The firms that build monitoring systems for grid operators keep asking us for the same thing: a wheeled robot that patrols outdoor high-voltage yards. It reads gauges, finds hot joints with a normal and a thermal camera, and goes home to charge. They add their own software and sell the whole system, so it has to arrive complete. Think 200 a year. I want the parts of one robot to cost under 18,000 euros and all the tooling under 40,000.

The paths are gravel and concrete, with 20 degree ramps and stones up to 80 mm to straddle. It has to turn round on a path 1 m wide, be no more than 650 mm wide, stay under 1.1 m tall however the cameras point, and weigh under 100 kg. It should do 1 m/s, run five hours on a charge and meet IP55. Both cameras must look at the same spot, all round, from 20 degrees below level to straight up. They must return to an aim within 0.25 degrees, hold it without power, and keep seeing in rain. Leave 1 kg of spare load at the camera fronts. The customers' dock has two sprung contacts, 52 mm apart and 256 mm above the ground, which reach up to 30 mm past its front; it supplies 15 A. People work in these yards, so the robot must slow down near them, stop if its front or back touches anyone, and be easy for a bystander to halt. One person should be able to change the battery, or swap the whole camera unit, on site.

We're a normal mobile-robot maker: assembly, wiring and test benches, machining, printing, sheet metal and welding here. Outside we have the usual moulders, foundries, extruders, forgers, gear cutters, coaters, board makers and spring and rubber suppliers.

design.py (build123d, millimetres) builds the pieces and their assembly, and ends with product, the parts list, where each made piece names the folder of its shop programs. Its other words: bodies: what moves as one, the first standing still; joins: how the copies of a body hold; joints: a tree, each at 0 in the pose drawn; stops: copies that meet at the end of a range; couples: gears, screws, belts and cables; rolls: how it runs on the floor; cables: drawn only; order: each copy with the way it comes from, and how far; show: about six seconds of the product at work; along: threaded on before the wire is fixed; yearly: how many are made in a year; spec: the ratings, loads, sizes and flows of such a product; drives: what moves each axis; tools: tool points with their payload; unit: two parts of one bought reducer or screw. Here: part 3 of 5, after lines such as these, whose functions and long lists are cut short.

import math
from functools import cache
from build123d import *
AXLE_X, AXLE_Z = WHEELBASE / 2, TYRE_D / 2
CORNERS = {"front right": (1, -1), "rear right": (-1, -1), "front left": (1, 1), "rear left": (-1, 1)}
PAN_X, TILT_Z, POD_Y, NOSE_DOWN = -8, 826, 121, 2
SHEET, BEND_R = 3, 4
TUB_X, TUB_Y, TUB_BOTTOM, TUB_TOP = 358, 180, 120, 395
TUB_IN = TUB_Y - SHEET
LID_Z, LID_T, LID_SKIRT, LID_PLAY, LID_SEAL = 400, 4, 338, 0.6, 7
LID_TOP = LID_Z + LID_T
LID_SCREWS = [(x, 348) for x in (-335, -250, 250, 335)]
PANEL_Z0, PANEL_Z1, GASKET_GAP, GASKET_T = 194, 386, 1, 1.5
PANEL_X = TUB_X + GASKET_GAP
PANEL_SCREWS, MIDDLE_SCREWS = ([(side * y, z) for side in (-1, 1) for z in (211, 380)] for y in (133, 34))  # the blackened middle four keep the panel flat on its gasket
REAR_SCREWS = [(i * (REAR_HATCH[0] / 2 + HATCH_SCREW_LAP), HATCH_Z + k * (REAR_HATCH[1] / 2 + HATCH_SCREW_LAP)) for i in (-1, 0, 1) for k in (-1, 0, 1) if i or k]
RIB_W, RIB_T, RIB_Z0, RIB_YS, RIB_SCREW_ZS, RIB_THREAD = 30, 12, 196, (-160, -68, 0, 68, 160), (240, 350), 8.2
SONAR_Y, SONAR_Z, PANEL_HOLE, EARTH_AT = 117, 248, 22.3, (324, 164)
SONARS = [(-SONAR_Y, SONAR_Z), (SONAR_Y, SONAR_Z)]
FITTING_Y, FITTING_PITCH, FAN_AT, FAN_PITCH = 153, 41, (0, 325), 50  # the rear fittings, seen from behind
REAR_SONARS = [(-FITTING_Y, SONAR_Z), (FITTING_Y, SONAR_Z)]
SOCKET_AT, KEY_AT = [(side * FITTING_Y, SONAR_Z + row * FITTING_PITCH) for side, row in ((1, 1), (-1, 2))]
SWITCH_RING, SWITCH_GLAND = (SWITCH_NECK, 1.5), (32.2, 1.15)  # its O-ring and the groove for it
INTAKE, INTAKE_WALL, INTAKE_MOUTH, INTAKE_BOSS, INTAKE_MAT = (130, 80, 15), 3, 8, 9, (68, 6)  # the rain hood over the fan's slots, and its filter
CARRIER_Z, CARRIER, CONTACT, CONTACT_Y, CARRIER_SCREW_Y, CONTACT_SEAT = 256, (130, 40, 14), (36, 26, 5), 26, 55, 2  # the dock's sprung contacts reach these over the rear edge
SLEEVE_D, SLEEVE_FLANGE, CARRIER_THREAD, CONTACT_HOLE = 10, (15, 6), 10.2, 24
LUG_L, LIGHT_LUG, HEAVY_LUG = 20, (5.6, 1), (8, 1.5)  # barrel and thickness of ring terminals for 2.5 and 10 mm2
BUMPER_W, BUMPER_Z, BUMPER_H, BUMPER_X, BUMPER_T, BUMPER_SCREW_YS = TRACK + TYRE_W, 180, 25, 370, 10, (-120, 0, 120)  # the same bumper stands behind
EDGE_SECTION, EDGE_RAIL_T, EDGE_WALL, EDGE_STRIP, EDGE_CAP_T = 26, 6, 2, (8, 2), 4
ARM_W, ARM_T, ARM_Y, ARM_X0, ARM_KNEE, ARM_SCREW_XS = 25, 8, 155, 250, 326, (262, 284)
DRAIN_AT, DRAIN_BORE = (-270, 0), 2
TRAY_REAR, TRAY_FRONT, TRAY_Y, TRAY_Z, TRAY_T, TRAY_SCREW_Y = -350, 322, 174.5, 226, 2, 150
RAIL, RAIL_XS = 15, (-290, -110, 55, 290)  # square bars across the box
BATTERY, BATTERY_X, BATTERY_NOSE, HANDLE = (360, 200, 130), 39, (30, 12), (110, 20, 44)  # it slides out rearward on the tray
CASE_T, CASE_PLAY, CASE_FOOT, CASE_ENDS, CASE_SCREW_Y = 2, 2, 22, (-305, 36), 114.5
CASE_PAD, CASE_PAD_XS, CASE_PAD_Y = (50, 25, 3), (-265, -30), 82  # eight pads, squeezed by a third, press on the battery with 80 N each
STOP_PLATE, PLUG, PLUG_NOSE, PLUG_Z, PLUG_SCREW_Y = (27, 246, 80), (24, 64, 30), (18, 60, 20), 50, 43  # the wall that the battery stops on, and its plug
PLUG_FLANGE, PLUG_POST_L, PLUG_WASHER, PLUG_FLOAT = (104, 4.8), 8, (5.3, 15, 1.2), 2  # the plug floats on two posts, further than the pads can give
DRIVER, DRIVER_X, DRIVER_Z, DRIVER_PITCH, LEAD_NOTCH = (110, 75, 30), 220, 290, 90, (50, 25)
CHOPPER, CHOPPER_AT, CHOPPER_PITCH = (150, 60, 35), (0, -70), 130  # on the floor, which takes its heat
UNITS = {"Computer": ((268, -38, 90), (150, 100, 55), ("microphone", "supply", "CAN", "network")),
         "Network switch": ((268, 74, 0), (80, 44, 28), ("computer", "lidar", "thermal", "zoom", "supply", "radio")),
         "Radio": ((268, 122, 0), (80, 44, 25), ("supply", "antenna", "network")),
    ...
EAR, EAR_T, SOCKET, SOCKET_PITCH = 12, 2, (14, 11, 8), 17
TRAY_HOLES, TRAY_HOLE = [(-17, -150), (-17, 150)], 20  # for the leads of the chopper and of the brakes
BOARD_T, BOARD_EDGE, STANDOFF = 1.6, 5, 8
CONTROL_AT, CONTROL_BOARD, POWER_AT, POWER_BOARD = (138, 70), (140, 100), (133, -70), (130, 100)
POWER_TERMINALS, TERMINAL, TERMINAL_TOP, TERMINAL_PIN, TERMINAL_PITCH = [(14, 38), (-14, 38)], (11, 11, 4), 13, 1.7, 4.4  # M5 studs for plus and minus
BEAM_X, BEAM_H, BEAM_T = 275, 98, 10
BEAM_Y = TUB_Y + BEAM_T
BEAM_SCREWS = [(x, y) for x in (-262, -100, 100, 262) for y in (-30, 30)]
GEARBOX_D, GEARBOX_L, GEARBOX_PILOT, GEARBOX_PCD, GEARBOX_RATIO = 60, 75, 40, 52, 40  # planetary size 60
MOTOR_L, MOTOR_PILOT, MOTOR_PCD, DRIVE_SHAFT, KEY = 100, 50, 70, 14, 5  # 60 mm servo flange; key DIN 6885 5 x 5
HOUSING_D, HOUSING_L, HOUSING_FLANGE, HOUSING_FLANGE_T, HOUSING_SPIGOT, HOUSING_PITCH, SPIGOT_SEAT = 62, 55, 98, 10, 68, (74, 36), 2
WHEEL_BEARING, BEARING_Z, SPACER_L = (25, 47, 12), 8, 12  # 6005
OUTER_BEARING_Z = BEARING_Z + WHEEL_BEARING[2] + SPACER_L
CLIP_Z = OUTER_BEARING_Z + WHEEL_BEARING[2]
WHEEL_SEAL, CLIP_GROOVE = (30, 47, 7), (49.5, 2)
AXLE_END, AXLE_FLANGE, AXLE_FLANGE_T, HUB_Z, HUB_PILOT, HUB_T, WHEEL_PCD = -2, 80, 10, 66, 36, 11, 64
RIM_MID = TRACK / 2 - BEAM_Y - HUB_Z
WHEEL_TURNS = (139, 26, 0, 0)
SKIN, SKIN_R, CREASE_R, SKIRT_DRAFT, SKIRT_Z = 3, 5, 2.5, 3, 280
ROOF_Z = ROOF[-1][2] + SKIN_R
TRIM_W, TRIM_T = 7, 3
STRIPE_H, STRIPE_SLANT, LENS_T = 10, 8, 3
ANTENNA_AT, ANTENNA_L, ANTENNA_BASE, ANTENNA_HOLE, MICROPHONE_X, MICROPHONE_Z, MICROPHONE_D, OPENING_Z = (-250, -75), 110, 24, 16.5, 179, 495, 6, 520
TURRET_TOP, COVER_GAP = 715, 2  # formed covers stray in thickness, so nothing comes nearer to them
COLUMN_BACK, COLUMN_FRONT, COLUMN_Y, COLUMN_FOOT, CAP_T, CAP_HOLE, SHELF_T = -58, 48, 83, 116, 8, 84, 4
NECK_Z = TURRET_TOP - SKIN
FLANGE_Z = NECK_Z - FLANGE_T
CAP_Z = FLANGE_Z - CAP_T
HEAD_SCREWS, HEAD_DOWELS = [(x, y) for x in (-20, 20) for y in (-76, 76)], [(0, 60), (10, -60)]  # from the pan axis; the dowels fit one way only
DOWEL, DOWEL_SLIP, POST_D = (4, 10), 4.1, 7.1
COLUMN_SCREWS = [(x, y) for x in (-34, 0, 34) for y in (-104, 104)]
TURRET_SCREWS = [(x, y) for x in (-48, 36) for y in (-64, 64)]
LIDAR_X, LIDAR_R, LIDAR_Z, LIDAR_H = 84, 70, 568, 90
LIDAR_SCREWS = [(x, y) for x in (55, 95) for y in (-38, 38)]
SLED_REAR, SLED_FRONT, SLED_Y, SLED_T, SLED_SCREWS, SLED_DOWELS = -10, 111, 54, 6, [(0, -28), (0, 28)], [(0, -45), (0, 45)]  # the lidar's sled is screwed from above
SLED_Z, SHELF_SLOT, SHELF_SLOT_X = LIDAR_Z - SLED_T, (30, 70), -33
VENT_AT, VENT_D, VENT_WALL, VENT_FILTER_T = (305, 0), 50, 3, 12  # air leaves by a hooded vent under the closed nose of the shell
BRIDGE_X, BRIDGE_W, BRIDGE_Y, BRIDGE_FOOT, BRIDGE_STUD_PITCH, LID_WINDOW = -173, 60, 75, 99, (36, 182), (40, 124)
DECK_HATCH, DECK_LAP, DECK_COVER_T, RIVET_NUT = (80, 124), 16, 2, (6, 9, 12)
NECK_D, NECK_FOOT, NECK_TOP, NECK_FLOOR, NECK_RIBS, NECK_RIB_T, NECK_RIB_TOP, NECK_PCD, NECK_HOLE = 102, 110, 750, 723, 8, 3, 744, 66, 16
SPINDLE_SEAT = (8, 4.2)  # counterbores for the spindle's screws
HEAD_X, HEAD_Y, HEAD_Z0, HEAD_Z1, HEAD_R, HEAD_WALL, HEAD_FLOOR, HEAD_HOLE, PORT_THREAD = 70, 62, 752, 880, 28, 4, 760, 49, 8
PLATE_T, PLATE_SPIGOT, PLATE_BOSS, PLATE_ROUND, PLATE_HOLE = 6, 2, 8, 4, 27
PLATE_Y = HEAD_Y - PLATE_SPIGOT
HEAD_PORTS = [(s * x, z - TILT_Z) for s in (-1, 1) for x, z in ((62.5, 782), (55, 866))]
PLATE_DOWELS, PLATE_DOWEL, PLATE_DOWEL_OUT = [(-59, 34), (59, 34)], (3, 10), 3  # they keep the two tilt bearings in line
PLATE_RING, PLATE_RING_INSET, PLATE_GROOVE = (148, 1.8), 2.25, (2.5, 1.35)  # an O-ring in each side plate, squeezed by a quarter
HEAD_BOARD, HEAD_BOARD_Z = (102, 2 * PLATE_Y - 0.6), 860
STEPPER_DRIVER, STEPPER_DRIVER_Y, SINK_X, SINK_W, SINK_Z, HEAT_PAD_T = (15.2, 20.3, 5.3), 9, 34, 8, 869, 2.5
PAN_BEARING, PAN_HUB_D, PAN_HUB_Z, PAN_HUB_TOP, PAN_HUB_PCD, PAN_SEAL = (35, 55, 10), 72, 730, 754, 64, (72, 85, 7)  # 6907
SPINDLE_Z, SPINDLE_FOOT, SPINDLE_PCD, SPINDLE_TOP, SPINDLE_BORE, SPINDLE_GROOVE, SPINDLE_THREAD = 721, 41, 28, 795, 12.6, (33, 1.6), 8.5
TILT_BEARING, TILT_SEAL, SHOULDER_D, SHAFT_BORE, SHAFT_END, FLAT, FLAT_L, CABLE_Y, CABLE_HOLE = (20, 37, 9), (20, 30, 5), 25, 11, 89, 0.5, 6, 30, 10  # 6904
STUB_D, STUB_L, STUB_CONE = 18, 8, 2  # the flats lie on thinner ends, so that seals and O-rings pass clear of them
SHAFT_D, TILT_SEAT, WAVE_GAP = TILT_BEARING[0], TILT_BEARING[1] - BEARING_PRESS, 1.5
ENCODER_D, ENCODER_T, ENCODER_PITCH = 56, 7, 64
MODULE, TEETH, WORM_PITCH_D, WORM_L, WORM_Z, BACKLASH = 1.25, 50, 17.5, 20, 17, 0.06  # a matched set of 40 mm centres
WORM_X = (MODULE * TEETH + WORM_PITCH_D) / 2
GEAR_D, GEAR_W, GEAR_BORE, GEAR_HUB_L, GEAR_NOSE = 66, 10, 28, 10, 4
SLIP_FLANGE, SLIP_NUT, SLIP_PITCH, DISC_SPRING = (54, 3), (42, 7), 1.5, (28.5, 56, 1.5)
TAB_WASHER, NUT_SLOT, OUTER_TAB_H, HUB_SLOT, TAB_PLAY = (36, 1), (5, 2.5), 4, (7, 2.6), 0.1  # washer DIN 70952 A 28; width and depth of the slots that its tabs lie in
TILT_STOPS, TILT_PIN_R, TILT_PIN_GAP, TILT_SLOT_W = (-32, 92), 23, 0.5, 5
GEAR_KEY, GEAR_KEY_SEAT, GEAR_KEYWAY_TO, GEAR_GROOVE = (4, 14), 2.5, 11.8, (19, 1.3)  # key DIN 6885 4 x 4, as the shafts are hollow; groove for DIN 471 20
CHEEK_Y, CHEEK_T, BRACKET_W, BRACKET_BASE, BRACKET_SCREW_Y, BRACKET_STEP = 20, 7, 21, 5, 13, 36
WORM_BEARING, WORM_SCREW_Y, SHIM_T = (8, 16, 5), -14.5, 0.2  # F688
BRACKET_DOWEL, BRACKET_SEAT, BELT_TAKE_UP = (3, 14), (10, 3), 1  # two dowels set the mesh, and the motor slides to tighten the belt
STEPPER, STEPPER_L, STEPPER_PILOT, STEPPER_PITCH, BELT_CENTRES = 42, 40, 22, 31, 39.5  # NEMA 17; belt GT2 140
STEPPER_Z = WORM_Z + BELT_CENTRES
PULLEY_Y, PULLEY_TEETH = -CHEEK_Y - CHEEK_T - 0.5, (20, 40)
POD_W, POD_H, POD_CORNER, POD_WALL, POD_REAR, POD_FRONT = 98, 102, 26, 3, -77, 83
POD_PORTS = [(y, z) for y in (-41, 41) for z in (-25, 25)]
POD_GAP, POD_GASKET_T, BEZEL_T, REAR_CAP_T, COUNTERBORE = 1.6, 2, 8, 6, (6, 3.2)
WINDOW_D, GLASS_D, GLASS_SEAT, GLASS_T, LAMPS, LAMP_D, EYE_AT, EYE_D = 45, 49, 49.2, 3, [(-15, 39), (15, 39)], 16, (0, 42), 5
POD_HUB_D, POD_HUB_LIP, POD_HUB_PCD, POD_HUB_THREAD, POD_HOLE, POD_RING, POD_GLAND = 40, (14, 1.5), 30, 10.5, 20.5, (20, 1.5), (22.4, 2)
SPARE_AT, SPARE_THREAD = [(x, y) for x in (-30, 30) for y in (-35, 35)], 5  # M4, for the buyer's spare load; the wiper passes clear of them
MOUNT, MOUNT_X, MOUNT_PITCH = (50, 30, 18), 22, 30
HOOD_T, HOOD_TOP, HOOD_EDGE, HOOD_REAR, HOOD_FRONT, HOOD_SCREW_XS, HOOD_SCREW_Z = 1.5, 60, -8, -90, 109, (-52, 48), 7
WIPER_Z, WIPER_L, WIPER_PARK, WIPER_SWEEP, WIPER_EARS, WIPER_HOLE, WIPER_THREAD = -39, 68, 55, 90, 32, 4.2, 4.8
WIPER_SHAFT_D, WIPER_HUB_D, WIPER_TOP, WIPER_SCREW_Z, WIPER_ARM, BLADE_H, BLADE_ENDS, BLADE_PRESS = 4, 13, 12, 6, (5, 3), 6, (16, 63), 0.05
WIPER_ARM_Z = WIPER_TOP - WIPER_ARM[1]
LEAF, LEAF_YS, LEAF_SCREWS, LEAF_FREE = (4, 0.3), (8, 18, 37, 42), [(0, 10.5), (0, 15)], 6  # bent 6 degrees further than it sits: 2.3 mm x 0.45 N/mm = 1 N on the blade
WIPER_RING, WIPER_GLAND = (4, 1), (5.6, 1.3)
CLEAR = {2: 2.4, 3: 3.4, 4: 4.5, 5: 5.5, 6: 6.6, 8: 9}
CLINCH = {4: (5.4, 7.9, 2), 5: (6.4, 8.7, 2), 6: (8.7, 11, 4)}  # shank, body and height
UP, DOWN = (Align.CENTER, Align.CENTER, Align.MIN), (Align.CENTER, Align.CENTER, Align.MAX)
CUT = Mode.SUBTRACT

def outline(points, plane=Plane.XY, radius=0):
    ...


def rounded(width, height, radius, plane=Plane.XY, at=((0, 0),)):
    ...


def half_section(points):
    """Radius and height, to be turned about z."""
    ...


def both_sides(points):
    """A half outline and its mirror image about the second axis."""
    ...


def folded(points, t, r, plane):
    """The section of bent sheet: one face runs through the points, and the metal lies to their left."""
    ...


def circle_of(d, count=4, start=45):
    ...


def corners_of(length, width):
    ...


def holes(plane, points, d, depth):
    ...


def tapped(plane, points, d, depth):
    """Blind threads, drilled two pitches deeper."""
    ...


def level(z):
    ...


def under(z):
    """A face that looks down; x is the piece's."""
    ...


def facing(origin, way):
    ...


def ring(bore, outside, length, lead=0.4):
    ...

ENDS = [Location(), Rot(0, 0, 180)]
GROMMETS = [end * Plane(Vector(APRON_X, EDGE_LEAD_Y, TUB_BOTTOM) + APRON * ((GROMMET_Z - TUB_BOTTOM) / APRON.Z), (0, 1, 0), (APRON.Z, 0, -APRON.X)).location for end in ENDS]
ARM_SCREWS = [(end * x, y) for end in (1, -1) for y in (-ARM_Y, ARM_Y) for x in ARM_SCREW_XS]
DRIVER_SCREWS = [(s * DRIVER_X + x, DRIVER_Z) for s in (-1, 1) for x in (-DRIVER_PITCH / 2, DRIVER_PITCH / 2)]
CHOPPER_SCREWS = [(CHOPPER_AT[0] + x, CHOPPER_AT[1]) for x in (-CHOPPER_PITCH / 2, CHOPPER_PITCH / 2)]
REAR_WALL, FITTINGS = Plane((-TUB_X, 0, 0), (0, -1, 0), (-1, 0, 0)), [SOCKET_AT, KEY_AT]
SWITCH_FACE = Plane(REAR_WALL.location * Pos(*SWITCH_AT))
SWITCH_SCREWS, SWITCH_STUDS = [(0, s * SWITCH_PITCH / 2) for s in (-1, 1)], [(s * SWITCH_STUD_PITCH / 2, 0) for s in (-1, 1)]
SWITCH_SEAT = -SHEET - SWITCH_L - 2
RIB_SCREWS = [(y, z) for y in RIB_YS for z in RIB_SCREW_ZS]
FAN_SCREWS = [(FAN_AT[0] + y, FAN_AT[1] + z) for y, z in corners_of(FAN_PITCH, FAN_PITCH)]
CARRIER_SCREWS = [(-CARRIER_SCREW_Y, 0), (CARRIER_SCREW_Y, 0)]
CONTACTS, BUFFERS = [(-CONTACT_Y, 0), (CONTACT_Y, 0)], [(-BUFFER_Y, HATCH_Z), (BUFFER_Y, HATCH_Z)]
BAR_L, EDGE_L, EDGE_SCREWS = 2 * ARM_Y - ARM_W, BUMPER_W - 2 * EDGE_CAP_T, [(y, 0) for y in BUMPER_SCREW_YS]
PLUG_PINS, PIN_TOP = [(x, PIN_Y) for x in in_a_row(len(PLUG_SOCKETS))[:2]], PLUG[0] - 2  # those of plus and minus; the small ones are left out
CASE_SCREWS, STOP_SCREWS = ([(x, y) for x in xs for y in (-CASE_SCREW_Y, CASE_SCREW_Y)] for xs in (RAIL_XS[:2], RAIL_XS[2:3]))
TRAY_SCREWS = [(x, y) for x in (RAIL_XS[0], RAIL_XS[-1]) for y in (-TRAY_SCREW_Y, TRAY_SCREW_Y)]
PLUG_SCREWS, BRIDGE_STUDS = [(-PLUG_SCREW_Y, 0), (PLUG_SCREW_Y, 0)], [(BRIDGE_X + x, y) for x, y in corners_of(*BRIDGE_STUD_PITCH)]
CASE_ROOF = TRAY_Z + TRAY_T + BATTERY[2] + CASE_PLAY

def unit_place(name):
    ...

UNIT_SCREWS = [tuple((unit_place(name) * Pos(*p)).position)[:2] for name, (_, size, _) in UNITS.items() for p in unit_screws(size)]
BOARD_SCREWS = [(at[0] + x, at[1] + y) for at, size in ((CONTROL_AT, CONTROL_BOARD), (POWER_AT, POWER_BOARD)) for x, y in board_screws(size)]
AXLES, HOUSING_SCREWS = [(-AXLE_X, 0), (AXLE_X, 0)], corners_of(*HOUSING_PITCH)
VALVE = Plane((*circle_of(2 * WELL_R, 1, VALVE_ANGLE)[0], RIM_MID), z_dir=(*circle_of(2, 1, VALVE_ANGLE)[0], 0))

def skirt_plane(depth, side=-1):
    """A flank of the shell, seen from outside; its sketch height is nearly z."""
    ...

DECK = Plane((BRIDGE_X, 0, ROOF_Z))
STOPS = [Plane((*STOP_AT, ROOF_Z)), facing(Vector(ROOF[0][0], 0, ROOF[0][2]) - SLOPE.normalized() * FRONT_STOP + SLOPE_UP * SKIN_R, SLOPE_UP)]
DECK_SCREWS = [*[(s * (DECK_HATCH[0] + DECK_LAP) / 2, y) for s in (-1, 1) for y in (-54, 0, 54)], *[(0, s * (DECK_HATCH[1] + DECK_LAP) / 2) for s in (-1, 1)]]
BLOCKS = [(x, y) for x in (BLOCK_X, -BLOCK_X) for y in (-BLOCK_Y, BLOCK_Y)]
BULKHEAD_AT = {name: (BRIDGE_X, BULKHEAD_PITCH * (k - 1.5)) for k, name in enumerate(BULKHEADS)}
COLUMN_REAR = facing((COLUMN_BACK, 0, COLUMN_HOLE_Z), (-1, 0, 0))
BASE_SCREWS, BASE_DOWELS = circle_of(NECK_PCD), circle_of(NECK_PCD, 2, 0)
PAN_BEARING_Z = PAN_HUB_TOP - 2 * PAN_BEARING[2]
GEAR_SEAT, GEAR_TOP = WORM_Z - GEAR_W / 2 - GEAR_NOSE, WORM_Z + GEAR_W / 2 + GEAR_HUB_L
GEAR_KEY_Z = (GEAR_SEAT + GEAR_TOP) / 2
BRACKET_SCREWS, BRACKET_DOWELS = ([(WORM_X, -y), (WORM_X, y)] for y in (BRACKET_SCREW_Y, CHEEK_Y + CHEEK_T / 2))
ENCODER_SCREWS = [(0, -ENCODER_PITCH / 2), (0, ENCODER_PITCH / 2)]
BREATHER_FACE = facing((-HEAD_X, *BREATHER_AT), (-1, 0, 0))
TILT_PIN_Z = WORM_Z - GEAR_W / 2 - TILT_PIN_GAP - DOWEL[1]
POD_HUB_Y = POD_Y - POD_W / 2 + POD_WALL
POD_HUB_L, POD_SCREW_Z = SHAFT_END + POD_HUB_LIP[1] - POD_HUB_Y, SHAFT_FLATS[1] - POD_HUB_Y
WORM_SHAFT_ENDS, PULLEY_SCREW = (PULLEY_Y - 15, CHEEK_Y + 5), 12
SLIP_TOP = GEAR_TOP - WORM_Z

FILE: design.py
SLIP_NUT_Z = SLIP_TOP - SLIP_NUT[1]
TAB_WASHER_Z = SLIP_NUT_Z - TAB_WASHER[1]


def tab_slot():
    """On its floor, across from the keyway; it runs out through the thread's end."""
    with BuildSketch(Plane((HUB_SLOT[1] - GEAR_BORE / 2, 0, SLIP_TOP), (0, 0, 1), (-1, 0, 0))) as slot:
        SlotCenterToCenter(2 * (SLIP_TOP - TAB_WASHER_Z + 0.5), HUB_SLOT[0])
    return slot.sketch


def stop_slot():
    short = math.degrees((TILT_SLOT_W - DOWEL[0]) / 2 / TILT_PIN_R)
    with BuildSketch(level(-GEAR_W / 2)) as slot:
        with BuildLine(mode=Mode.PRIVATE):
            path = CenterArc((0, 0), TILT_PIN_R, 90 + TILT_STOPS[0] + short, TILT_STOPS[1] - TILT_STOPS[0] - 2 * short)
        SlotArc(path, TILT_SLOT_W)
    return slot.sketch


def make_slip_hub():
    """From the wheel's middle; its end is threaded M28 x 1.5. Pan takes the same hub, with no pin in the arc slot."""
    bore, sleeve, flange, nose, face = SHAFT_D / 2 + 0.005, GEAR_BORE / 2, SLIP_FLANGE[0] / 2, GEAR_SEAT - WORM_Z, -GEAR_W / 2
    back = face - SLIP_FLANGE[1]
    with BuildPart() as hub:
        revolve(half_section([(bore, nose + 0.5), (bore + 0.5, nose), (SHOULDER_D / 2, nose), (SHOULDER_D / 2, back), (flange - 0.4, back), (flange, back + 0.4), (flange, face - 0.4), (flange - 0.4, face),
                              (sleeve, face), (sleeve, SLIP_TOP - 1), (sleeve - 1, SLIP_TOP), (bore + 0.5, SLIP_TOP), (bore, SLIP_TOP - 0.5)]), Axis.Z)
        with Locations((GEAR_KEYWAY_TO / 2, 0, nose)):
            Box(GEAR_KEYWAY_TO, GEAR_KEY[0], SLIP_TOP - nose, align=UP, mode=CUT)  # P9, without play
        extrude(tab_slot(), HUB_SLOT[1], mode=CUT)
        extrude(stop_slot(), SLIP_FLANGE[1], dir=(0, 0, -1), mode=CUT)
    return hub.part


def make_disc_spring():
    """As fitted: 1.45 lower than when free."""
    inner, outer, t, height = DISC_SPRING[0] / 2, DISC_SPRING[1] / 2, DISC_SPRING[2], TAB_WASHER_Z - GEAR_W / 2
    with BuildPart() as spring:
        revolve(half_section([(outer - 1, 0), (outer, 0), (outer, t), (inner + 1, height), (inner, height), (inner, height - t)]), Axis.Z)
    return spring.part


def make_tab_washer():
    """Only the outer tab that is bent into the nut is drawn"""
    (outside, t), nut_floor, hub_floor = TAB_WASHER, SLIP_NUT[0] / 2 - NUT_SLOT[1], GEAR_BORE / 2 - HUB_SLOT[1]
    with BuildPart() as washer:
        add(ring(GEAR_BORE + 2 * TAB_PLAY, outside, t, 0))
        with Locations((-hub_floor - TAB_PLAY, 0, 0)):
            Box(HUB_SLOT[1] + t, HUB_SLOT[0] - 2 * TAB_PLAY, t, align=(Align.MAX, Align.CENTER, Align.MIN))
        bend = nut_floor + TAB_PLAY + t
        extrude(folded([(outside / 2 - t, 0), (bend, 0), (bend, OUTER_TAB_H)], t, TAB_PLAY, Plane.XZ), NUT_SLOT[0] / 2 - TAB_PLAY, both=True)
    return washer.part


def make_slip_nut():
    with BuildPart() as nut:
        add(ring(GEAR_BORE, *SLIP_NUT, 0))
        with PolarLocations(SLIP_NUT[0] / 2, 4):
            Box(2 * NUT_SLOT[1], NUT_SLOT[0], SLIP_NUT[1], align=UP, mode=CUT)
    return nut.part


def make_stepper():
    with BuildPart() as motor:
        Box(STEPPER, STEPPER, STEPPER_L, align=DOWN)
        chamfer(motor.edges().filter_by(Axis.Z), 4)
        Cylinder(STEPPER_PILOT / 2, 2, align=UP)
        holes(level(2), [(0, 0)], 5.1, 32)
        holes(level(-10), [(0, 0)], 22.4, 16)
        holes(level(0), corners_of(STEPPER_PITCH, STEPPER_PITCH), 3, 4.5)
    return motor.part


def make_stepper_rotor():
    with BuildPart() as rotor:
        with Locations((0, 0, -30)):
            Cylinder(2.5, 53, align=UP)
        with Locations((0, 0, -10)):
            Cylinder(11, 16, align=DOWN)
        with Locations((2.5, 0, 9)):
            Box(1, 5, 14, align=UP, mode=CUT)
    return rotor.part


def pulley_radius(teeth):
    return teeth / math.pi - 0.25


def make_pulley(teeth, bore):
    r, hub = pulley_radius(teeth), bore / 2 + 4
    with BuildPart() as pulley:
        revolve(half_section([(bore / 2, 0), (r + 1.8, 0), (r + 1.8, 1), (r, 1), (r, 8), (r + 1.8, 8), (r + 1.8, 9), (hub, 9), (hub, 15), (bore / 2, 15)]), Axis.Z)
        with Locations((0, 0, 1)), PolarLocations(r, teeth):
            Box(1.5, 1.1, 7, align=UP, mode=CUT)
        holes(facing((hub, 0, PULLEY_SCREW), (1, 0, 0)), [(0, 0)], 3, hub)
    return pulley.part


def make_belt():
    with BuildPart() as belt:
        for grow, mode in ((0.8, Mode.ADD), (0.02, CUT)):
            small, large = (pulley_radius(teeth) + grow for teeth in PULLEY_TEETH)
            sine = (large - small) / BELT_CENTRES
            cosine = math.sqrt(1 - sine ** 2)
            with BuildSketch():
                with BuildLine():
                    low = ThreePointArc((-large * cosine, large * sine), (0, -large), (large * cosine, large * sine))
                    high = ThreePointArc((small * cosine, BELT_CENTRES + small * sine), (0, BELT_CENTRES + small), (-small * cosine, BELT_CENTRES + small * sine))
                    Line(low @ 1, high @ 0)
                    Line(high @ 1, low @ 0)
                make_face()
            extrude(amount=6, dir=(0, 0, 1), mode=mode)
    return belt.part


def make_encoder():
    with BuildPart() as encoder:
        Cylinder(ENCODER_D / 2, ENCODER_T, align=UP)
        extrude(rounded(9, ENCODER_PITCH + 9, 4), ENCODER_T)
        holes(level(ENCODER_T), [(0, 0)], 32.4, ENCODER_T)
        holes(level(ENCODER_T), ENCODER_SCREWS, 3, ENCODER_T)
    return encoder.part


def make_slip_ring():
    with BuildPart() as capsule:
        revolve(half_section([(0, -26), (6.25, -26), (6.25, 0), (9, 0), (9, 2), (2.6, 2), (2.6, -3), (4.2, -3), (4.2, -15), (0, -15)]), Axis.Z)
    return capsule.part


def make_slip_ring_rotor():
    with BuildPart() as rotor:
        with Locations((0, 0, -15)):
            Cylinder(2.5, 21, align=UP)
            Cylinder(4, 12, align=UP)
    return rotor.part


# ---- Camera pods; their flat pieces have x across the pod and y up
def octagon(inset, plane=Plane.XY):
    w, h, c = POD_W / 2 - inset, POD_H / 2 - inset, POD_CORNER - inset * (2 - math.sqrt(2))
    return outline(both_sides([(w - c, -h), (w, c - h), (w, h - c), (w - c, h)]), plane, max(5 - inset, 1))


def pod_section(plane):
    with BuildSketch(plane) as section:
        add(octagon(0))
        add(octagon(POD_WALL), mode=CUT)
        with Locations(*POD_PORTS):
            Circle(4)
        with Locations(*[(y + math.copysign(3, y), z) for y, z in POD_PORTS]):
            Rectangle(6, 6)
    return section.sketch


MOUNT_SCREWS = [(MOUNT_X - MOUNT_PITCH / 2, 0), (MOUNT_X + MOUNT_PITCH / 2, 0)]


def pod_tube(side):
    """side is the way to the pod's outer wall, along y."""
    extrude(pod_section(Plane.YZ.offset(POD_REAR)), POD_FRONT - POD_REAR, dir=(1, 0, 0))
    inner = Plane((0, -side * POD_W / 2, 0), (side, 0, 0), (0, -side, 0))
    holes(inner, [(0, 0)], POD_HOLE, POD_WALL)
    holes(inner, circle_of(POD_HUB_PCD), CLEAR[4], POD_WALL)
    holes(Plane((0, side * POD_W / 2, 0), (-side, 0, 0), (0, side, 0)), [(-side * x, HOOD_SCREW_Z) for x in HOOD_SCREW_XS], 3, POD_WALL)
    holes(under(-POD_H / 2), MOUNT_SCREWS, CLEAR[3], POD_WALL)
    tapped(Plane.YZ.offset(POD_FRONT), POD_PORTS, 3, PORT_THREAD)
    tapped(Plane((POD_REAR, 0, 0), (0, -1, 0), (-1, 0, 0)), POD_PORTS, 3, PORT_THREAD + 1)


def make_right_pod_tube():
    with BuildPart() as tube:
        pod_tube(-1)
    return tube.part


def make_left_pod_tube():
    with BuildPart() as tube:
        pod_tube(1)
    return tube.part


def make_pod_gasket():
    with BuildPart() as gasket:
        extrude(pod_section(Plane.XY), POD_GASKET_T)
        holes(level(POD_GASKET_T), POD_PORTS, CLEAR[3], POD_GASKET_T)
    return gasket.part


def pod_end(t):
    extrude(octagon(0), t)
    chamfer(edges().group_by(Axis.Z)[-1], 1)
    holes(level(t), POD_PORTS, CLEAR[3], t)
    holes(level(t), POD_PORTS, *COUNTERBORE)

def pod_window():
    holes(level(BEZEL_T), [(0, 0)], WINDOW_D, BEZEL_T)
    holes(level(BEZEL_T), [(0, 0)], GLASS_SEAT, GLASS_T)
    tapped(level(BEZEL_T), SPARE_AT, 4, SPARE_THREAD)


WIPER_SCREWS = [(-WIPER_EARS / 2, WIPER_Z), (WIPER_EARS / 2, WIPER_Z)]


def make_camera_bezel():
    with BuildPart() as bezel:
        pod_end(BEZEL_T)
        pod_window()
        holes(level(BEZEL_T), LAMPS, LAMP_D, BEZEL_T)
        holes(level(BEZEL_T), [EYE_AT], EYE_D, BEZEL_T)
        holes(level(BEZEL_T), [(0, WIPER_Z)], WIPER_HOLE, BEZEL_T)
        holes(under(0), [(0, -WIPER_Z)], *WIPER_GLAND)
        tapped(under(0), [(x, -y) for x, y in WIPER_SCREWS], 3, WIPER_THREAD)
    return bezel.part


def make_thermal_bezel():
    with BuildPart() as bezel:
        pod_end(BEZEL_T)
        pod_window()
    return bezel.part


def make_rear_cap():
    with BuildPart() as cap:
        pod_end(REAR_CAP_T)
    return cap.part


def make_pod_hub():
    """Its lip stops on the shaft's end, with the O-ring 6 from the flat."""
    outside, bore, stub, lip, gland = POD_HUB_D / 2, SHAFT_D / 2 + 0.01, STUB_D / 2 + 0.01, POD_HUB_LIP[0] / 2, POD_GLAND[0] / 2
    floor = SHAFT_END - POD_HUB_Y
    with BuildPart() as hub:
        revolve(half_section([(gland, 0), (outside - 0.4, 0), (outside, 0.4), (outside, POD_HUB_L - 0.4), (outside - 0.4, POD_HUB_L), (lip + 0.5, POD_HUB_L), (lip, POD_HUB_L - 0.5), (lip, floor),
                              (stub, floor), (stub, floor - STUB_L + 0.5), (bore, floor - STUB_L - 0.5), (bore, POD_GLAND[1]), (gland, POD_GLAND[1])]), Axis.Z)
        tapped(under(0), circle_of(POD_HUB_PCD), 4, POD_HUB_THREAD)
        holes(facing((outside, 0, POD_SCREW_Z), (1, 0, 0)), [(0, 0)], 6, outside)
    return hub.part


def make_camera_mount():
    with BuildPart() as mount:
        with Locations((MOUNT_X, 0, 0)):
            Box(*MOUNT, align=UP)
        holes(level(MOUNT[2]), MOUNT_SCREWS, CLEAR[3], MOUNT[2])
    return mount.part


CAMERA_FOOT = POD_H / 2 - POD_WALL - MOUNT[2]


def camera(rear, front, height):
    with BuildPart() as module:
        extrude(rounded(48, CAMERA_FOOT + height, 3, Plane.YZ.offset(rear), [(0, (height - CAMERA_FOOT) / 2)]), front - rear)
        revolve(outline([(front, 0), (front, 24), (POD_FRONT, 24), (POD_FRONT, 18), (POD_FRONT - 4, 16), (POD_FRONT - 2, 0)]), Axis.X)
        holes(under(-CAMERA_FOOT), MOUNT_SCREWS, 3, 6)
    return module.part


def make_zoom_camera():
    return camera(-20, 66, 28)


def make_thermal_camera():
    return camera(0, 46, 24)


def make_disc(d, t):
    with BuildPart() as disc:
        Cylinder(d / 2, t, align=DOWN)
    return disc.part


def make_lamp():
    with BuildPart() as lamp:
        Cylinder(LAMP_D / 2 - 0.05, 12, align=DOWN)
        Cone(2, LAMP_D / 2 - 1, 4, align=DOWN, mode=CUT)
    return lamp.part


def sun_hood():
    """For the left pod: the skirt lies on its outer wall."""
    y, top, flat = POD_W / 2, HOOD_TOP - HOOD_T, 24
    with BuildPart() as hood:
        extrude(folded([(-y + 3, top - y + 3 + flat), (-flat, top), (flat, top), (y, top - y + flat), (y, HOOD_EDGE)], HOOD_T, 2, Plane.YZ.offset(HOOD_REAR)), HOOD_FRONT - HOOD_REAR, dir=(1, 0, 0))
        extrude(outline([(HOOD_FRONT - 17, HOOD_EDGE), (HOOD_FRONT, HOOD_EDGE), (HOOD_FRONT, HOOD_TOP - 2), (HOOD_FRONT - 5, 28)], Plane.XZ), y + 3, both=True, mode=CUT)
        holes(Plane.XZ.offset(-y), [(x, HOOD_SCREW_Z) for x in HOOD_SCREW_XS], CLEAR[3], HOOD_T)
    return hood.part


def make_left_sun_hood():
    return sun_hood()


def make_right_sun_hood():
    with BuildPart() as hood:
        add(mirror(sun_hood(), about=Plane.XZ, mode=Mode.PRIVATE))
    return hood.part


def make_wiper_servo():
    with BuildPart() as servo:
        extrude(rounded(22, 12, 2), -28)
        extrude(rounded(WIPER_EARS + 7, 8, 3), -2)
        holes(level(0), [(x, 0) for x, _ in WIPER_SCREWS], CLEAR[3], 2)
        holes(level(0), [(0, 0)], 4.1, 10)
    return servo.part


def make_wiper_shaft():
    with BuildPart() as shaft:
        with Locations((0, 0, -10)):
            Cylinder(WIPER_SHAFT_D / 2 - 0.01, BEZEL_T + WIPER_TOP + 10, align=UP)
        with Locations((0, -2, BEZEL_T + 2)):
            Box(4, 1, WIPER_TOP - 2, align=UP, mode=CUT)
    return shaft.part


def make_wiper_arm():
    with BuildPart() as arm:
        extrude(rounded(WIPER_ARM[0], WIPER_L - 2, 2.4, level(WIPER_ARM_Z), [(0, WIPER_L / 2 + 1)]), WIPER_ARM[1])
        with Locations((0, 0, 1)):
            Cylinder(WIPER_HUB_D / 2, WIPER_TOP - 1, align=UP)
        fillet(arm.edges().filter_by(Axis.Z).filter_by(lambda e: 5 < e.center().Y < 7), 3.5)
        holes(level(WIPER_TOP), [(0, 0)], WIPER_SHAFT_D, WIPER_TOP)
        holes(level(WIPER_TOP), LEAF_SCREWS, 2, WIPER_ARM[1])
        holes(facing((0, -WIPER_HUB_D / 2, WIPER_SCREW_Z), (0, -1, 0)), [(0, 0)], 3, WIPER_HUB_D / 2)
    return arm.part


def make_wiper_spring():
    """A leaf under the arm, which bears on the middle of the blade."""
    (width, t), root = LEAF, WIPER_ARM_Z - LEAF[1]
    with BuildPart() as spring:
        extrude(folded(list(zip(LEAF_YS, (root, root, BLADE_H, BLADE_H))), t, 2, Plane.YZ), width / 2, both=True)
        holes(level(WIPER_ARM_Z), LEAF_SCREWS, CLEAR[2], t)
    return spring.part


def make_wiper_blade():
    with BuildPart() as blade:
        extrude(outline(both_sides([(0.3, -BLADE_PRESS), (1.5, 3.5), (1.5, BLADE_H)]), Plane.XZ.offset(-BLADE_ENDS[0])), BLADE_ENDS[1] - BLADE_ENDS[0], dir=(0, 1, 0))
    return blade.part


# ---- Standard parts
def hex_socket(across, top, depth):
    with BuildSketch(level(top)) as socket:
        RegularPolygon(across / 2, 6, major_radius=False)
    return extrude(socket.sketch, -depth, mode=CUT)


@cache
def make_screw(name):
    standard, size = name.split(" M")
    d, length = (int(v) for v in size.split("x"))
    r, tip = d / 2, [(0, -length), (d / 2 - 0.4, -length), (d / 2, 0.4 - length)]
    with BuildPart() as screw:
        if standard == "ISO4762":
            head, key = {2: (3.8, 1.5), 3: (5.5, 2.5), 4: (7, 3), 5: (8.5, 4), 6: (10, 5), 8: (13, 6)}[d]
            revolve(half_section([*tip, (r, 0), (head / 2, 0), (head / 2, 0.9 * d), (head / 2 - 0.1 * d, d), (0, d)]), Axis.Z)
            hex_socket(key, d, 0.55 * d)
        elif standard == "ISO7380":
            head, key = {3: (5.7, 2), 4: (7.6, 2.5), 5: (9.5, 3), 6: (10.5, 4), 8: (14, 5)}[d]
            with BuildSketch(Plane.XZ):
                with BuildLine():
                    shank = Polyline((0.65 * key, 0.55 * d), (0, 0.55 * d), *tip, (r, 0), (head / 2, 0), (head / 2, 0.08 * d))
                    RadiusArc(shank @ 1, shank @ 0, -0.6 * head)
                make_face()
            revolve(axis=Axis.Z)
            hex_socket(key, 0.55 * d, 0.35 * d)
        elif standard == "ISO10642":
            revolve(half_section([*tip, (r, -0.62 * d), (1.12 * d, 0), (0, 0)]), Axis.Z)
            hex_socket({3: 2, 4: 2.5, 5: 3}[d], 0, 0.4 * d)
        else:
            revolve(half_section([*tip, (r, 0), (0, 0)]), Axis.Z)
            hex_socket(d / 2, 0, 0.5 * d)
    return screw.part


def make_nut(d, across, height):
    with BuildPart() as nut:
        with BuildSketch():
            RegularPolygon(across / 2, 6, major_radius=False)
            Circle(d / 2, mode=CUT)
        extrude(amount=height)
    return nut.part


def make_clinch_nut(d):
    shank, body, height = CLINCH[d]
    with BuildPart() as nut:
        revolve(half_section([(d / 2, -0.9), (shank / 2, -0.9), (shank / 2, 0), (body / 2, 0), (body / 2, height), (d / 2, height)]), Axis.Z)
    return nut.part


def make_dowel(d, length):
    with BuildPart() as pin:
        Cylinder(d / 2, length, align=UP)
        chamfer(pin.edges().filter_by(GeomType.CIRCLE), d / 10)
    return pin.part


def make_insert():
    with BuildPart() as insert:
        revolve(half_section([(2.5, 0), (3, 0), (3, -8), (2.5, -8)]), Axis.Z)
    return insert.part


def race(bore, outside):
    return bore + 0.32 * (outside - bore)


def ball_track(bore, outside, width, gap=0):
    foot, ball = race(bore, outside) / 2 + gap, (outside - bore) / 8
    return half_section([(foot - 0.1, width / 2 - ball - 0.1), (foot + ball, width / 2), (foot - 0.1, width / 2 + ball + 0.1)])


def make_inner_ring(bore, outside, width, balls=True):
    with BuildPart() as inner:
        add(ring(bore, race(bore, outside), width, 0.3))
        if balls:
            revolve(ball_track(bore, outside, width), Axis.Z)
    return inner.part


def make_outer_ring(bore, outside, width, flange=0, balls=True):
    with BuildPart() as outer:
        add(ring(race(bore, outside) + 0.4, outside, width, 0.3 if not flange else 0))
        if balls:
            revolve(ball_track(bore, outside, width, 0.2), Axis.Z, mode=CUT)
        if flange:
            add(ring(outside - 1, outside + 2 * flange, flange, 0))
        else:
            chamfer(outer.edges().filter_by(GeomType.CIRCLE).sort_by(SortBy.RADIUS)[-2:], 0.15)
    return outer.part


def make_lip_seal(bore, outside, width):
    """One lip faces the bearing, and one the weather."""
    a, b = bore / 2, outside / 2 + 0.1
    with BuildPart() as seal:
        revolve(half_section([(a - 0.3, 1), (a + 1, 0.5), (a + 1.5, width - 1.5), (b - 1.5, width - 1.5), (b - 1.5, 0), (b, 0), (b, width), (a - 0.2, width), (a + 0.6, width - 1.5)]), Axis.Z)
    return seal.part


def make_o_ring(bore, cord):
    with BuildPart() as o_ring:
        Torus((bore + cord) / 2, cord / 2)
    return o_ring.part


def make_slab(length, width, t):
    with BuildPart() as slab:
        extrude(rounded(length, width, 1), t)
    return slab.part


def make_circlip(bore, outside, t):
    with BuildPart() as clip:
        add(ring(bore, outside, t, 0))
        with Locations((outside / 2, 0, 0)):
            Box(outside / 2, 8, t, align=UP, mode=CUT)
    return clip.part


# ---- Where every copy lies
FLIP = Rot(180, 0, 0)
SIDES = [Plane((0, s * TUB_IN, 0), (-s, 0, 0), (0, s, 0)).location for s in (-1, 1)]
FRONT, REAR = [Plane((s * PANEL_X, 0, 0), (0, s, 0), (s, 0, 0)).location for s in (1, -1)]
BEAMS = [side * Pos(0, AXLE_Z, SHEET + BEAM_T) for side in SIDES]
HUBS = [Plane((e * AXLE_X, s * BEAM_Y, AXLE_Z), (-s, 0, 0), (0, s, 0)).location for e, s in CORNERS.values()]
WHEELS = [hub * Rot(0, 0, turn) for hub, turn in zip(HUBS, WHEEL_TURNS)]
RIMS = [wheel * Pos(0, 0, HUB_Z) for wheel in WHEELS]
MOTORS = [hub * Pos(0, 0, -BEAM_T - GEARBOX_L) * Rot(0, 0, 90 + 90 * e * s) for hub, (e, s) in zip(HUBS, CORNERS.values())]
FLOOR, TRAY_TOP, BOARD_Z = TUB_BOTTOM + SHEET, TRAY_Z + TRAY_T, TRAY_Z + STANDOFF
BUMPERS = [end * Plane((BUMPER_X, 0, BUMPER_Z), (0, 1, 0), (1, 0, 0)).location for end in ENDS]
CARRIER_AT, WALL = REAR * Pos(0, CARRIER_Z, SHEET), REAR_WALL.location
LUGS = [CARRIER_AT * Pos(*at, -SLEEVE_FLANGE[1]) * Rot(0, 0, turn) * FLIP for at, turn in zip(CONTACTS, (180, 0))]
SWITCH, INTAKE_AT, POWER_TOP = SWITCH_FACE.location, REAR * Pos(*FAN_AT, SHEET), Pos(*POWER_AT, BOARD_Z + BOARD_T)
SWITCH_LUGS = [SWITCH * Pos(*at, SWITCH_SEAT) * Rot(0, 0, 90) * FLIP for at in SWITCH_STUDS]  # from the battery, and to the fuse box
POWER_LUGS = [POWER_TOP * Pos(*at, TERMINAL[2]) * Rot(0, 0, turn) for at, turn in zip(POWER_TERMINALS, (0, 180))]
EARTH_LUG = SIDES[0] * Pos(*EARTH_AT) * Rot(0, 0, 70) * FLIP
CASE_PADS = [place for x in CASE_PAD_XS for s in (-1, 1)
             for place in (Pos(x, s * CASE_PAD_Y, CASE_ROOF) * FLIP, Pos(x, s * (BATTERY[1] / 2 + CASE_PLAY), TRAY_TOP + BATTERY[2] / 2) * Rot(90 * s, 0, 0))]
CONNECTORS = {name: Pos(*at, TUB_TOP) for name, at in BULKHEAD_AT.items()}
PLUG_AT = Plane((BATTERY_X + SHEET, 0, TRAY_TOP + PLUG_Z), (0, 1, 0), (1, 0, 0)).location
DRIVERS = [SIDES[s > 0] * Pos(-s * e * DRIVER_X, DRIVER_Z, 0) * FLIP for e, s in CORNERS.values()]
PAN, HEAD = Pos(PAN_X, 0, 0), Pos(PAN_X, 0, TILT_Z)
TILT = HEAD * Rot(0, NOSE_DOWN, 0)
SHAFT = TILT * Rot(-90, 0, 0)
PLATES = [HEAD * Plane((0, s * PLATE_Y, 0), (-s, 0, 0), (0, s, 0)).location for s in (-1, 1)]
DRIVES = [PAN * Pos(0, 0, HEAD_FLOOR), HEAD * Plane((0, -PLATE_Y, 0), (-1, 0, 0), (0, 1, 0)).location]  # pan, tilt
GEARS = [drive * Pos(0, 0, WORM_Z) * Rot(0, 0, turn) for drive, turn in zip(DRIVES, (90, NOSE_DOWN))]
SLIP_HUBS = [GEARS[0] * Rot(0, 0, 90), GEARS[1]]
STEPPER_DRIVERS = [PAN * Pos(s * SINK_X, STEPPER_DRIVER_Y, HEAD_BOARD_Z + BOARD_T) for s in (-1, 1)]
WORMS = [drive * Pos(WORM_X, 0, WORM_Z) * Rot(-90, 0, 0) * Rot(0, 0, turn) for drive, turn in zip(DRIVES, (180, -TEETH * NOSE_DOWN))]
STEPPERS = [drive * Pos(WORM_X, -CHEEK_Y, STEPPER_Z) * Rot(90, 0, 0) for drive in DRIVES]
LARGE_PULLEYS = [worm * Pos(0, 0, PULLEY_Y) * FLIP for worm in WORMS]
SMALL_PULLEYS = [stepper * Pos(0, 0, -PULLEY_Y - CHEEK_Y) for stepper in STEPPERS]
ENCODERS = [DRIVES[0], PLATES[1] * Pos(0, 0, -PLATE_BOSS) * FLIP * Rot(0, 0, 90)]
PODS = [TILT * Pos(0, s * POD_Y, 0) for s in (-1, 1)]
POD_HUBS = [TILT * Plane((0, s * POD_HUB_Y, 0), (-1, 0, 0), (0, s, 0)).location for s in (-1, 1)]
BEZELS = [pod * Plane.YZ.offset(POD_FRONT + POD_GAP).location for pod in PODS]
REAR_CAPS = [pod * Plane((POD_REAR - POD_GAP, 0, 0), (0, -1, 0), (-1, 0, 0)).location for pod in PODS]
WIPER = BEZELS[0] * Pos(0, WIPER_Z, 0) * Rot(0, 0, -WIPER_PARK)
RADIAL = Rot(0, 90, 0)


def on(frames, points=((0, 0),), z=0, turn=Location()):
    return [frame * Pos(*p, z) * turn for frame in (frames if isinstance(frames, list) else [frames]) for p in points]


def stacked(frames, *heights):
    return [frame * Pos(0, 0, z) for frame in frames for z in heights]


GROUND = Location()
WORM_BEARINGS = [worm * turn * Pos(0, 0, CHEEK_Y - 1) for worm in WORMS for turn in (Location(), FLIP)]
AT = {
    "Chassis floor": [GROUND], "Chassis side": SIDES, "Grommet": GROMMETS, "Drain plug": on(GROUND, [DRAIN_AT], TUB_BOTTOM, FLIP), "Tray rail": on(GROUND, [(x, 0) for x in RAIL_XS], TRAY_Z),
    "Earth screw": on(SIDES, [EARTH_AT], SHEET), "Earth lug": [EARTH_LUG], "Earth nut": on(EARTH_LUG, z=HEAVY_LUG[1]) + on(SIDES[1], [EARTH_AT], 0, FLIP), "Beam nut": on(BEAMS, BEAM_SCREWS, -BEAM_T - SHEET, FLIP),
    "Panel washer": on(FRONT, PANEL_SCREWS + MIDDLE_SCREWS, -GASKET_GAP) + on(REAR, REAR_SCREWS, -GASKET_GAP), "Front gasket": on(FRONT, z=-GASKET_T), "Middle screw": on(FRONT, MIDDLE_SCREWS, SHEET),
    "Panel nut": on(FRONT, PANEL_SCREWS + MIDDLE_SCREWS, -GASKET_GAP - SHEET, FLIP) + on(WALL, REAR_SCREWS, -SHEET, FLIP), "Lid nut": on(SIDES, LID_SCREWS, 0, FLIP), "Bumper nut": on(GROUND, ARM_SCREWS, FLOOR),
    "Panel gasket": on(REAR, z=-GASKET_T), "Front panel": [FRONT], "Rear panel": [REAR], "Panel screw": on(FRONT, PANEL_SCREWS, SHEET) + on(REAR, REAR_SCREWS, SHEET),
    "Front rib": on(FRONT, [(y, 0) for y in RIB_YS], SHEET), "Rib screw": on(FRONT, RIB_SCREWS, 0, FLIP),
    **{name: on(FRONT, SONARS, SHEET) + on(WALL, REAR_SONARS) for name in ("Sonar", "Sonar diaphragm")}, "Sonar nut": on(FRONT, SONARS, 0, FLIP) + on(WALL, REAR_SONARS, -SHEET, FLIP),
    "Main switch": [SWITCH], "Switch ring": on(SWITCH, z=-SHEET - SWITCH_GLAND[1] / 2),
    "Switch stud": on(SWITCH, SWITCH_STUDS, SWITCH_SEAT), "Switch screw": on(SWITCH, SWITCH_SCREWS), "Switch lug": SWITCH_LUGS, "Switch nut": stacked(SWITCH_LUGS, HEAVY_LUG[1]),
    "Charge socket": on(WALL, [SOCKET_AT]), "Key switch": on(WALL, [KEY_AT]), "Fitting nut": on(WALL, FITTINGS, -SHEET, FLIP),
    "Fan": on(REAR, [FAN_AT], 0, FLIP), "Fan screw": on(REAR, FAN_SCREWS, SHEET + INTAKE[2]), **{name: [INTAKE_AT] for name in ("Intake hood", "Intake seal", "Intake filter")},
    "Contact carrier": [CARRIER_AT], "Carrier screw": on(CARRIER_AT, CARRIER_SCREWS, -SHEET, FLIP), "Charging contact": on(CARRIER_AT, CONTACTS, CARRIER[2] - CONTACT_SEAT),
    "Contact screw": on(CARRIER_AT, CONTACTS, CARRIER[2] - CONTACT_SEAT + CONTACT[2]), "Contact sleeve": on(CARRIER_AT, CONTACTS), "Contact lug": LUGS, "Contact nut": stacked(LUGS, LIGHT_LUG[1]),
    "Bumper arm": on(ENDS, [(0, -ARM_Y), (0, ARM_Y)]), "Bumper bar": stacked(BUMPERS, -BUMPER_T), "Safety edge": BUMPERS, "Edge rail": BUMPERS,
    "Edge cap": [bumper * Pos(s * EDGE_L / 2, 0, EDGE_SECTION / 2) * Rot(0, 90 * s, 0) for bumper in BUMPERS for s in (-1, 1)],
    "Edge screw": on(BUMPERS, EDGE_SCREWS, -BUMPER_T, FLIP), "Bumper screw": on(GROUND, ARM_SCREWS, TUB_BOTTOM - ARM_T, FLIP),
    "Battery": [Pos(BATTERY_X, 0, TRAY_TOP)], "Battery case": on(GROUND, z=TRAY_TOP), "Case screw": on(GROUND, CASE_SCREWS, TRAY_TOP + CASE_T),
    "Battery stop": on(GROUND, z=TRAY_TOP), "Stop screw": on(GROUND, STOP_SCREWS, TRAY_TOP + SHEET), "Battery plug": [PLUG_AT], "Plug pin": on(PLUG_AT, PLUG_PINS, PIN_TOP, FLIP),
    "Plug post": on(PLUG_AT, PLUG_SCREWS, -SHEET), "Plug washer": on(PLUG_AT, PLUG_SCREWS, PLUG_POST_L - SHEET), "Plug screw": on(PLUG_AT, PLUG_SCREWS, PLUG_POST_L - SHEET + PLUG_WASHER[2]), "Battery pad": CASE_PADS,
    "Connector bridge": [GROUND], "Bridge stud": on(GROUND, BRIDGE_STUDS, CASE_ROOF), "Bridge nut": on(GROUND, BRIDGE_STUDS, CASE_ROOF + CASE_T + SHEET),
    "Antenna bulkhead": [CONNECTORS["antenna"]], "Bulkhead": [CONNECTORS["shell"]], "Bulkhead nut": on([CONNECTORS["antenna"], CONNECTORS["shell"]], z=-SHEET, turn=FLIP),
    "Lidar bulkhead": [CONNECTORS["lidar"]], "Lidar bulkhead nut": on(CONNECTORS["lidar"], z=-SHEET, turn=FLIP), "Head bulkhead": [CONNECTORS["head"]], "Head bulkhead nut": on(CONNECTORS["head"], z=-SHEET, turn=FLIP),
    "Battery buffer": on(REAR, BUFFERS, 0, FLIP), "Buffer screw": on(REAR, BUFFERS, SHEET),
    "Servo driver": DRIVERS, "Driver screw": on(SIDES, DRIVER_SCREWS, SHEET), "Brake chopper": on(GROUND, [CHOPPER_AT], FLOOR), "Chopper screw": on(GROUND, CHOPPER_SCREWS, TUB_BOTTOM, FLIP),
    "Electronics tray": [Pos(0, 0, TRAY_Z)], "Tray screw": on(GROUND, TRAY_SCREWS, TRAY_TOP), "Tray grommet": on(GROUND, TRAY_HOLES, TRAY_TOP),
    **{name: [unit_place(name)] for name in UNITS}, "Unit screw": on(GROUND, UNIT_SCREWS, TRAY_TOP + EAR_T), "Unit nut": on(GROUND, UNIT_SCREWS, TRAY_Z, FLIP),
    "Standoff": on(GROUND, BOARD_SCREWS, TRAY_Z), "Control board": [Pos(*CONTROL_AT, BOARD_Z)], "Power board": [Pos(*POWER_AT, BOARD_Z)], "Board screw": on(GROUND, BOARD_SCREWS, BOARD_Z + BOARD_T),
    "Power terminal": on(POWER_TOP, POWER_TERMINALS), "Power lug": POWER_LUGS, "Terminal nut": stacked(POWER_LUGS, HEAVY_LUG[1]),

    "Side beam": BEAMS, "Beam screw": on(BEAMS, BEAM_SCREWS),
    "Gearbox": stacked(HUBS, -BEAM_T), "Gearbox output": stacked(WHEELS, -BEAM_T), "Gearbox input": MOTORS, "Gearbox screw": on(HUBS, circle_of(GEARBOX_PCD, start=0), -SPIGOT_SEAT),
    "Wheel motor": MOTORS, "Wheel rotor": MOTORS, "Motor screw": on(MOTORS, circle_of(MOTOR_PCD), -8, FLIP),
    "Bearing housing": HUBS, "Housing screw": on(HUBS, HOUSING_SCREWS, -BEAM_T, FLIP),
    "Wheel bearing outer": stacked(HUBS, BEARING_Z, OUTER_BEARING_Z), "Wheel bearing inner": stacked(WHEELS, BEARING_Z, OUTER_BEARING_Z),
    "Outer spacer": stacked(HUBS, OUTER_BEARING_Z - SPACER_L), "Inner spacer": stacked(WHEELS, OUTER_BEARING_Z - SPACER_L),
    "Housing circlip": stacked(HUBS, CLIP_Z), "Wheel seal": stacked(HUBS, HOUSING_L - WHEEL_SEAL[2]), "Axle": WHEELS, "Axle plug": stacked(WHEELS, HUB_Z - 1), "Locknut": on(WHEELS, z=BEARING_Z - 7),
    "Rim": RIMS, "Tyre": stacked(RIMS, RIM_MID), "Valve": [rim * VALVE.location for rim in RIMS], "Wheel screw": on(RIMS, circle_of(WHEEL_PCD, start=0), HUB_T), "Hub cap": stacked(RIMS, HUB_T),

    "Top plate": [GROUND], "Lid screw": on(SIDES, LID_SCREWS, SHEET + LID_PLAY + LID_T), "Column nut": on(GROUND, COLUMN_SCREWS, LID_Z, FLIP),
    "Lid seal": [Pos(0, 0, LID_Z)], "Roof vent": on(GROUND, [VENT_AT], LID_TOP), "Vent filter": on(GROUND, [VENT_AT], LID_TOP), "Vent nut": on(GROUND, [VENT_AT], LID_Z, FLIP),
    "Window seal": stacked([Pos(BRIDGE_X, 0, 0)], LID_Z, LID_TOP + LID_SEAL), "Column grommet": [COLUMN_REAR.location],  # the upper seal is a kerb against water on the top plate
    "Deck cover": on(DECK.location, z=GASKET_GAP), "Deck gasket": on(DECK.location, z=GASKET_GAP - GASKET_T), "Cover nut": on(DECK.location, DECK_SCREWS), "Cover screw": on(DECK.location, DECK_SCREWS, GASKET_GAP + DECK_COVER_T),
    "Column": [GROUND], "Column cap": [Pos(0, 0, CAP_Z)], "Lidar shelf": [Pos(0, 0, SLED_Z)], "Column screw": on(GROUND, COLUMN_SCREWS, LID_TOP + SHEET),
    "Turret post": on(GROUND, TURRET_SCREWS, CAP_Z), "Cap dowel": on(PAN, HEAD_DOWELS, NECK_Z - DOWEL[1]), "Shelf dowel": on(GROUND, SLED_DOWELS, LIDAR_Z - DOWEL[1]), "Shelf nut": on(GROUND, SLED_SCREWS, SLED_Z - SHELF_T, FLIP),
    "Deck shell": [GROUND], "Edge trim": [skirt_plane(0).location, skirt_plane(-TRIM_T, 1).location * Rot(0, 180, 0)],
    "Lamp lens": [skirt_plane(SKIN, s).location * Rot(0, 180, 0) for s in (-1, 1)], "Side lamp": [skirt_plane(SKIN + LENS_T, s).location * Rot(0, 180, 0) for s in (-1, 1)],
    "Shell block": [Pos(x, y, LID_TOP) * Rot(0, 0, 0 if x > 0 else 180) for x, y in BLOCKS], "Block insert": on(GROUND, BLOCKS, LID_TOP, FLIP), "Shell screw": on(GROUND, BLOCKS, LID_Z, FLIP),
    **{name: on(GROUND, [ANTENNA_AT], ROOF_Z) for name in ("Antenna", "Antenna base")}, "Antenna nut": on(GROUND, [ANTENNA_AT], ROOF_Z - SKIN, FLIP), "Microphone": [Pos(MICROPHONE_X, 0, MICROPHONE_Z) * RADIAL],
    "Stop button": [stop.location for stop in STOPS], "Stop nut": [stop.offset(-SKIN).location * FLIP for stop in STOPS],
    "Turret cover": [GROUND], "Brow": [GROUND], "Turret screw": on(GROUND, TURRET_SCREWS, TURRET_TOP),

    "Lidar": [Pos(LIDAR_X, 0, LIDAR_Z)], "Lidar sled": [Pos(0, 0, SLED_Z)], "Lidar screw": on(GROUND, LIDAR_SCREWS, SLED_Z, FLIP), "Sled screw": on(GROUND, SLED_SCREWS, LIDAR_Z),

    "Head flange": on(PAN, z=FLANGE_Z), "Head screw": on(PAN, HEAD_SCREWS, NECK_Z), "Base connector": on(PAN, z=FLANGE_Z), "Base dowel": on(PAN, BASE_DOWELS, NECK_Z - DOWEL[1] / 2),
    "Pan base": [PAN], "Base screw": on(PAN, BASE_SCREWS, FLANGE_Z, FLIP), "Pan seal": on(PAN, z=NECK_TOP - PAN_SEAL[2]),
    "Pan spindle": [PAN], "Spindle screw": on(PAN, circle_of(SPINDLE_PCD, start=0), NECK_Z + SPINDLE_SEAT[1], FLIP), "Spindle circlip": on(PAN, z=PAN_HUB_TOP),
    "Pan bearing inner": stacked([PAN], PAN_BEARING_Z, PAN_BEARING_Z + PAN_BEARING[2]), "Pan bearing outer": stacked([PAN], PAN_BEARING_Z, PAN_BEARING_Z + PAN_BEARING[2]),
    "Pan hub": [PAN], "Pan hub screw": on(PAN, circle_of(PAN_HUB_PCD), PAN_HUB_Z, FLIP), "Slip ring": on(PAN, z=SPINDLE_TOP), "Slip ring rotor": on(PAN, z=SPINDLE_TOP),
    "Head body": [HEAD], "Head board": on(PAN, z=HEAD_BOARD_Z), "Drive side plate": PLATES[:1], "Encoder side plate": PLATES[1:], "Plate screw": on(PLATES, HEAD_PORTS, PLATE_SPIGOT + PLATE_T),
    "Plate dowel": on(PLATES, PLATE_DOWELS, PLATE_SPIGOT + PLATE_DOWEL_OUT - PLATE_DOWEL[1]), "Plate ring": stacked(PLATES, PLATE_SPIGOT + PLATE_GROOVE[1] / 2), "Breather": [HEAD * BREATHER_FACE.location],
    "Stepper driver": STEPPER_DRIVERS, "Heat pad": stacked(STEPPER_DRIVERS, STEPPER_DRIVER[2]),
    "Encoder": ENCODERS, "Encoder ring": ENCODERS, "Pan encoder screw": on(PAN, ENCODER_SCREWS, PAN_HUB_TOP, FLIP), "Tilt encoder screw": on(ENCODERS[1], ENCODER_SCREWS, -PLATE_BOSS - PLATE_SPIGOT - PLATE_T, FLIP),
    "Worm bracket": DRIVES, "Bracket screw": on(DRIVES, BRACKET_SCREWS, HEAD_Z0 - HEAD_FLOOR + BRACKET_SEAT[1], FLIP), "Bracket dowel": on(DRIVES, BRACKET_DOWELS, HEAD_Z0 - HEAD_FLOOR),
    "Worm bearing outer": WORM_BEARINGS, "Worm bearing inner": WORM_BEARINGS,
    "Worm": WORMS, "Worm shim": stacked(WORM_BEARINGS, -SHIM_T), "Worm shaft": WORMS, "Worm set screw": on(WORMS, [(7.5, 0)], WORM_SCREW_Y, RADIAL),
    "Worm wheel": GEARS, "Slip hub": SLIP_HUBS, "Disc spring": stacked(GEARS, GEAR_W / 2), "Slip nut": stacked(SLIP_HUBS, SLIP_NUT_Z),
    "Tab washer": stacked(SLIP_HUBS, TAB_WASHER_Z), "Tilt stop pin": on(DRIVES[1], [(0, TILT_PIN_R)], TILT_PIN_Z),
    "Wheel key": on(DRIVES[0], z=GEAR_KEY_Z) + on(SHAFT, z=GEAR_KEY_Z - PLATE_Y), "Wheel circlip": on(DRIVES[0], z=GEAR_TOP),
    "Stepper": STEPPERS, "Stepper rotor": STEPPERS, "Stepper screw": on(STEPPERS, corners_of(STEPPER_PITCH, STEPPER_PITCH), CHEEK_T),
    "Large pulley": LARGE_PULLEYS, "Large pulley screw": on(LARGE_PULLEYS, [(8.5, 0)], PULLEY_SCREW, RADIAL),
    "Small pulley": SMALL_PULLEYS, "Small pulley screw": on(SMALL_PULLEYS, [(7, 0)], PULLEY_SCREW, RADIAL),
    "Belt": [drive * Pos(WORM_X, PULLEY_Y - 1.5, WORM_Z) * Rot(90, 0, 0) for drive in DRIVES],
    "Tilt shaft": [SHAFT], "Cable bush": [TILT * Pos(0, CABLE_Y, SHOULDER_D / 2)], "Wave washer": stacked(PLATES[1:], -PLATE_BOSS - WAVE_GAP),
    "Tilt bearing outer": stacked(PLATES, -PLATE_BOSS), "Tilt bearing inner": stacked(PLATES, -PLATE_BOSS), "Tilt seal": stacked(PLATES, PLATE_SPIGOT + PLATE_T - TILT_SEAL[2]),

    "Right pod tube": PODS[:1], "Left pod tube": PODS[1:], "Pod hub": POD_HUBS, "Pod ring": stacked(POD_HUBS, POD_GLAND[1] / 2), "Pod hub screw": on(POD_HUBS, circle_of(POD_HUB_PCD), -POD_WALL, FLIP),
    "Pod set screw": on(POD_HUBS, [(STUB_D / 2 - FLAT + 12, 0)], POD_SCREW_Z, RADIAL), "Window heater": on(BEZELS, z=BEZEL_T - GLASS_T, turn=FLIP), "Desiccant": on(REAR_CAPS, turn=FLIP),
    "Camera mount": stacked(PODS, POD_WALL - POD_H / 2), "Mount screw": on(PODS, MOUNT_SCREWS, -POD_H / 2, FLIP), "Zoom camera": PODS[:1], "Thermal camera": PODS[1:],
    "Pod gasket": stacked(BEZELS + REAR_CAPS, -(POD_GAP + POD_GASKET_T) / 2), "Camera bezel": BEZELS[:1], "Thermal bezel": BEZELS[1:], "Rear cap": REAR_CAPS,
    "Pod screw": on(BEZELS, POD_PORTS, BEZEL_T - COUNTERBORE[1]) + on(REAR_CAPS, POD_PORTS, REAR_CAP_T - COUNTERBORE[1]),
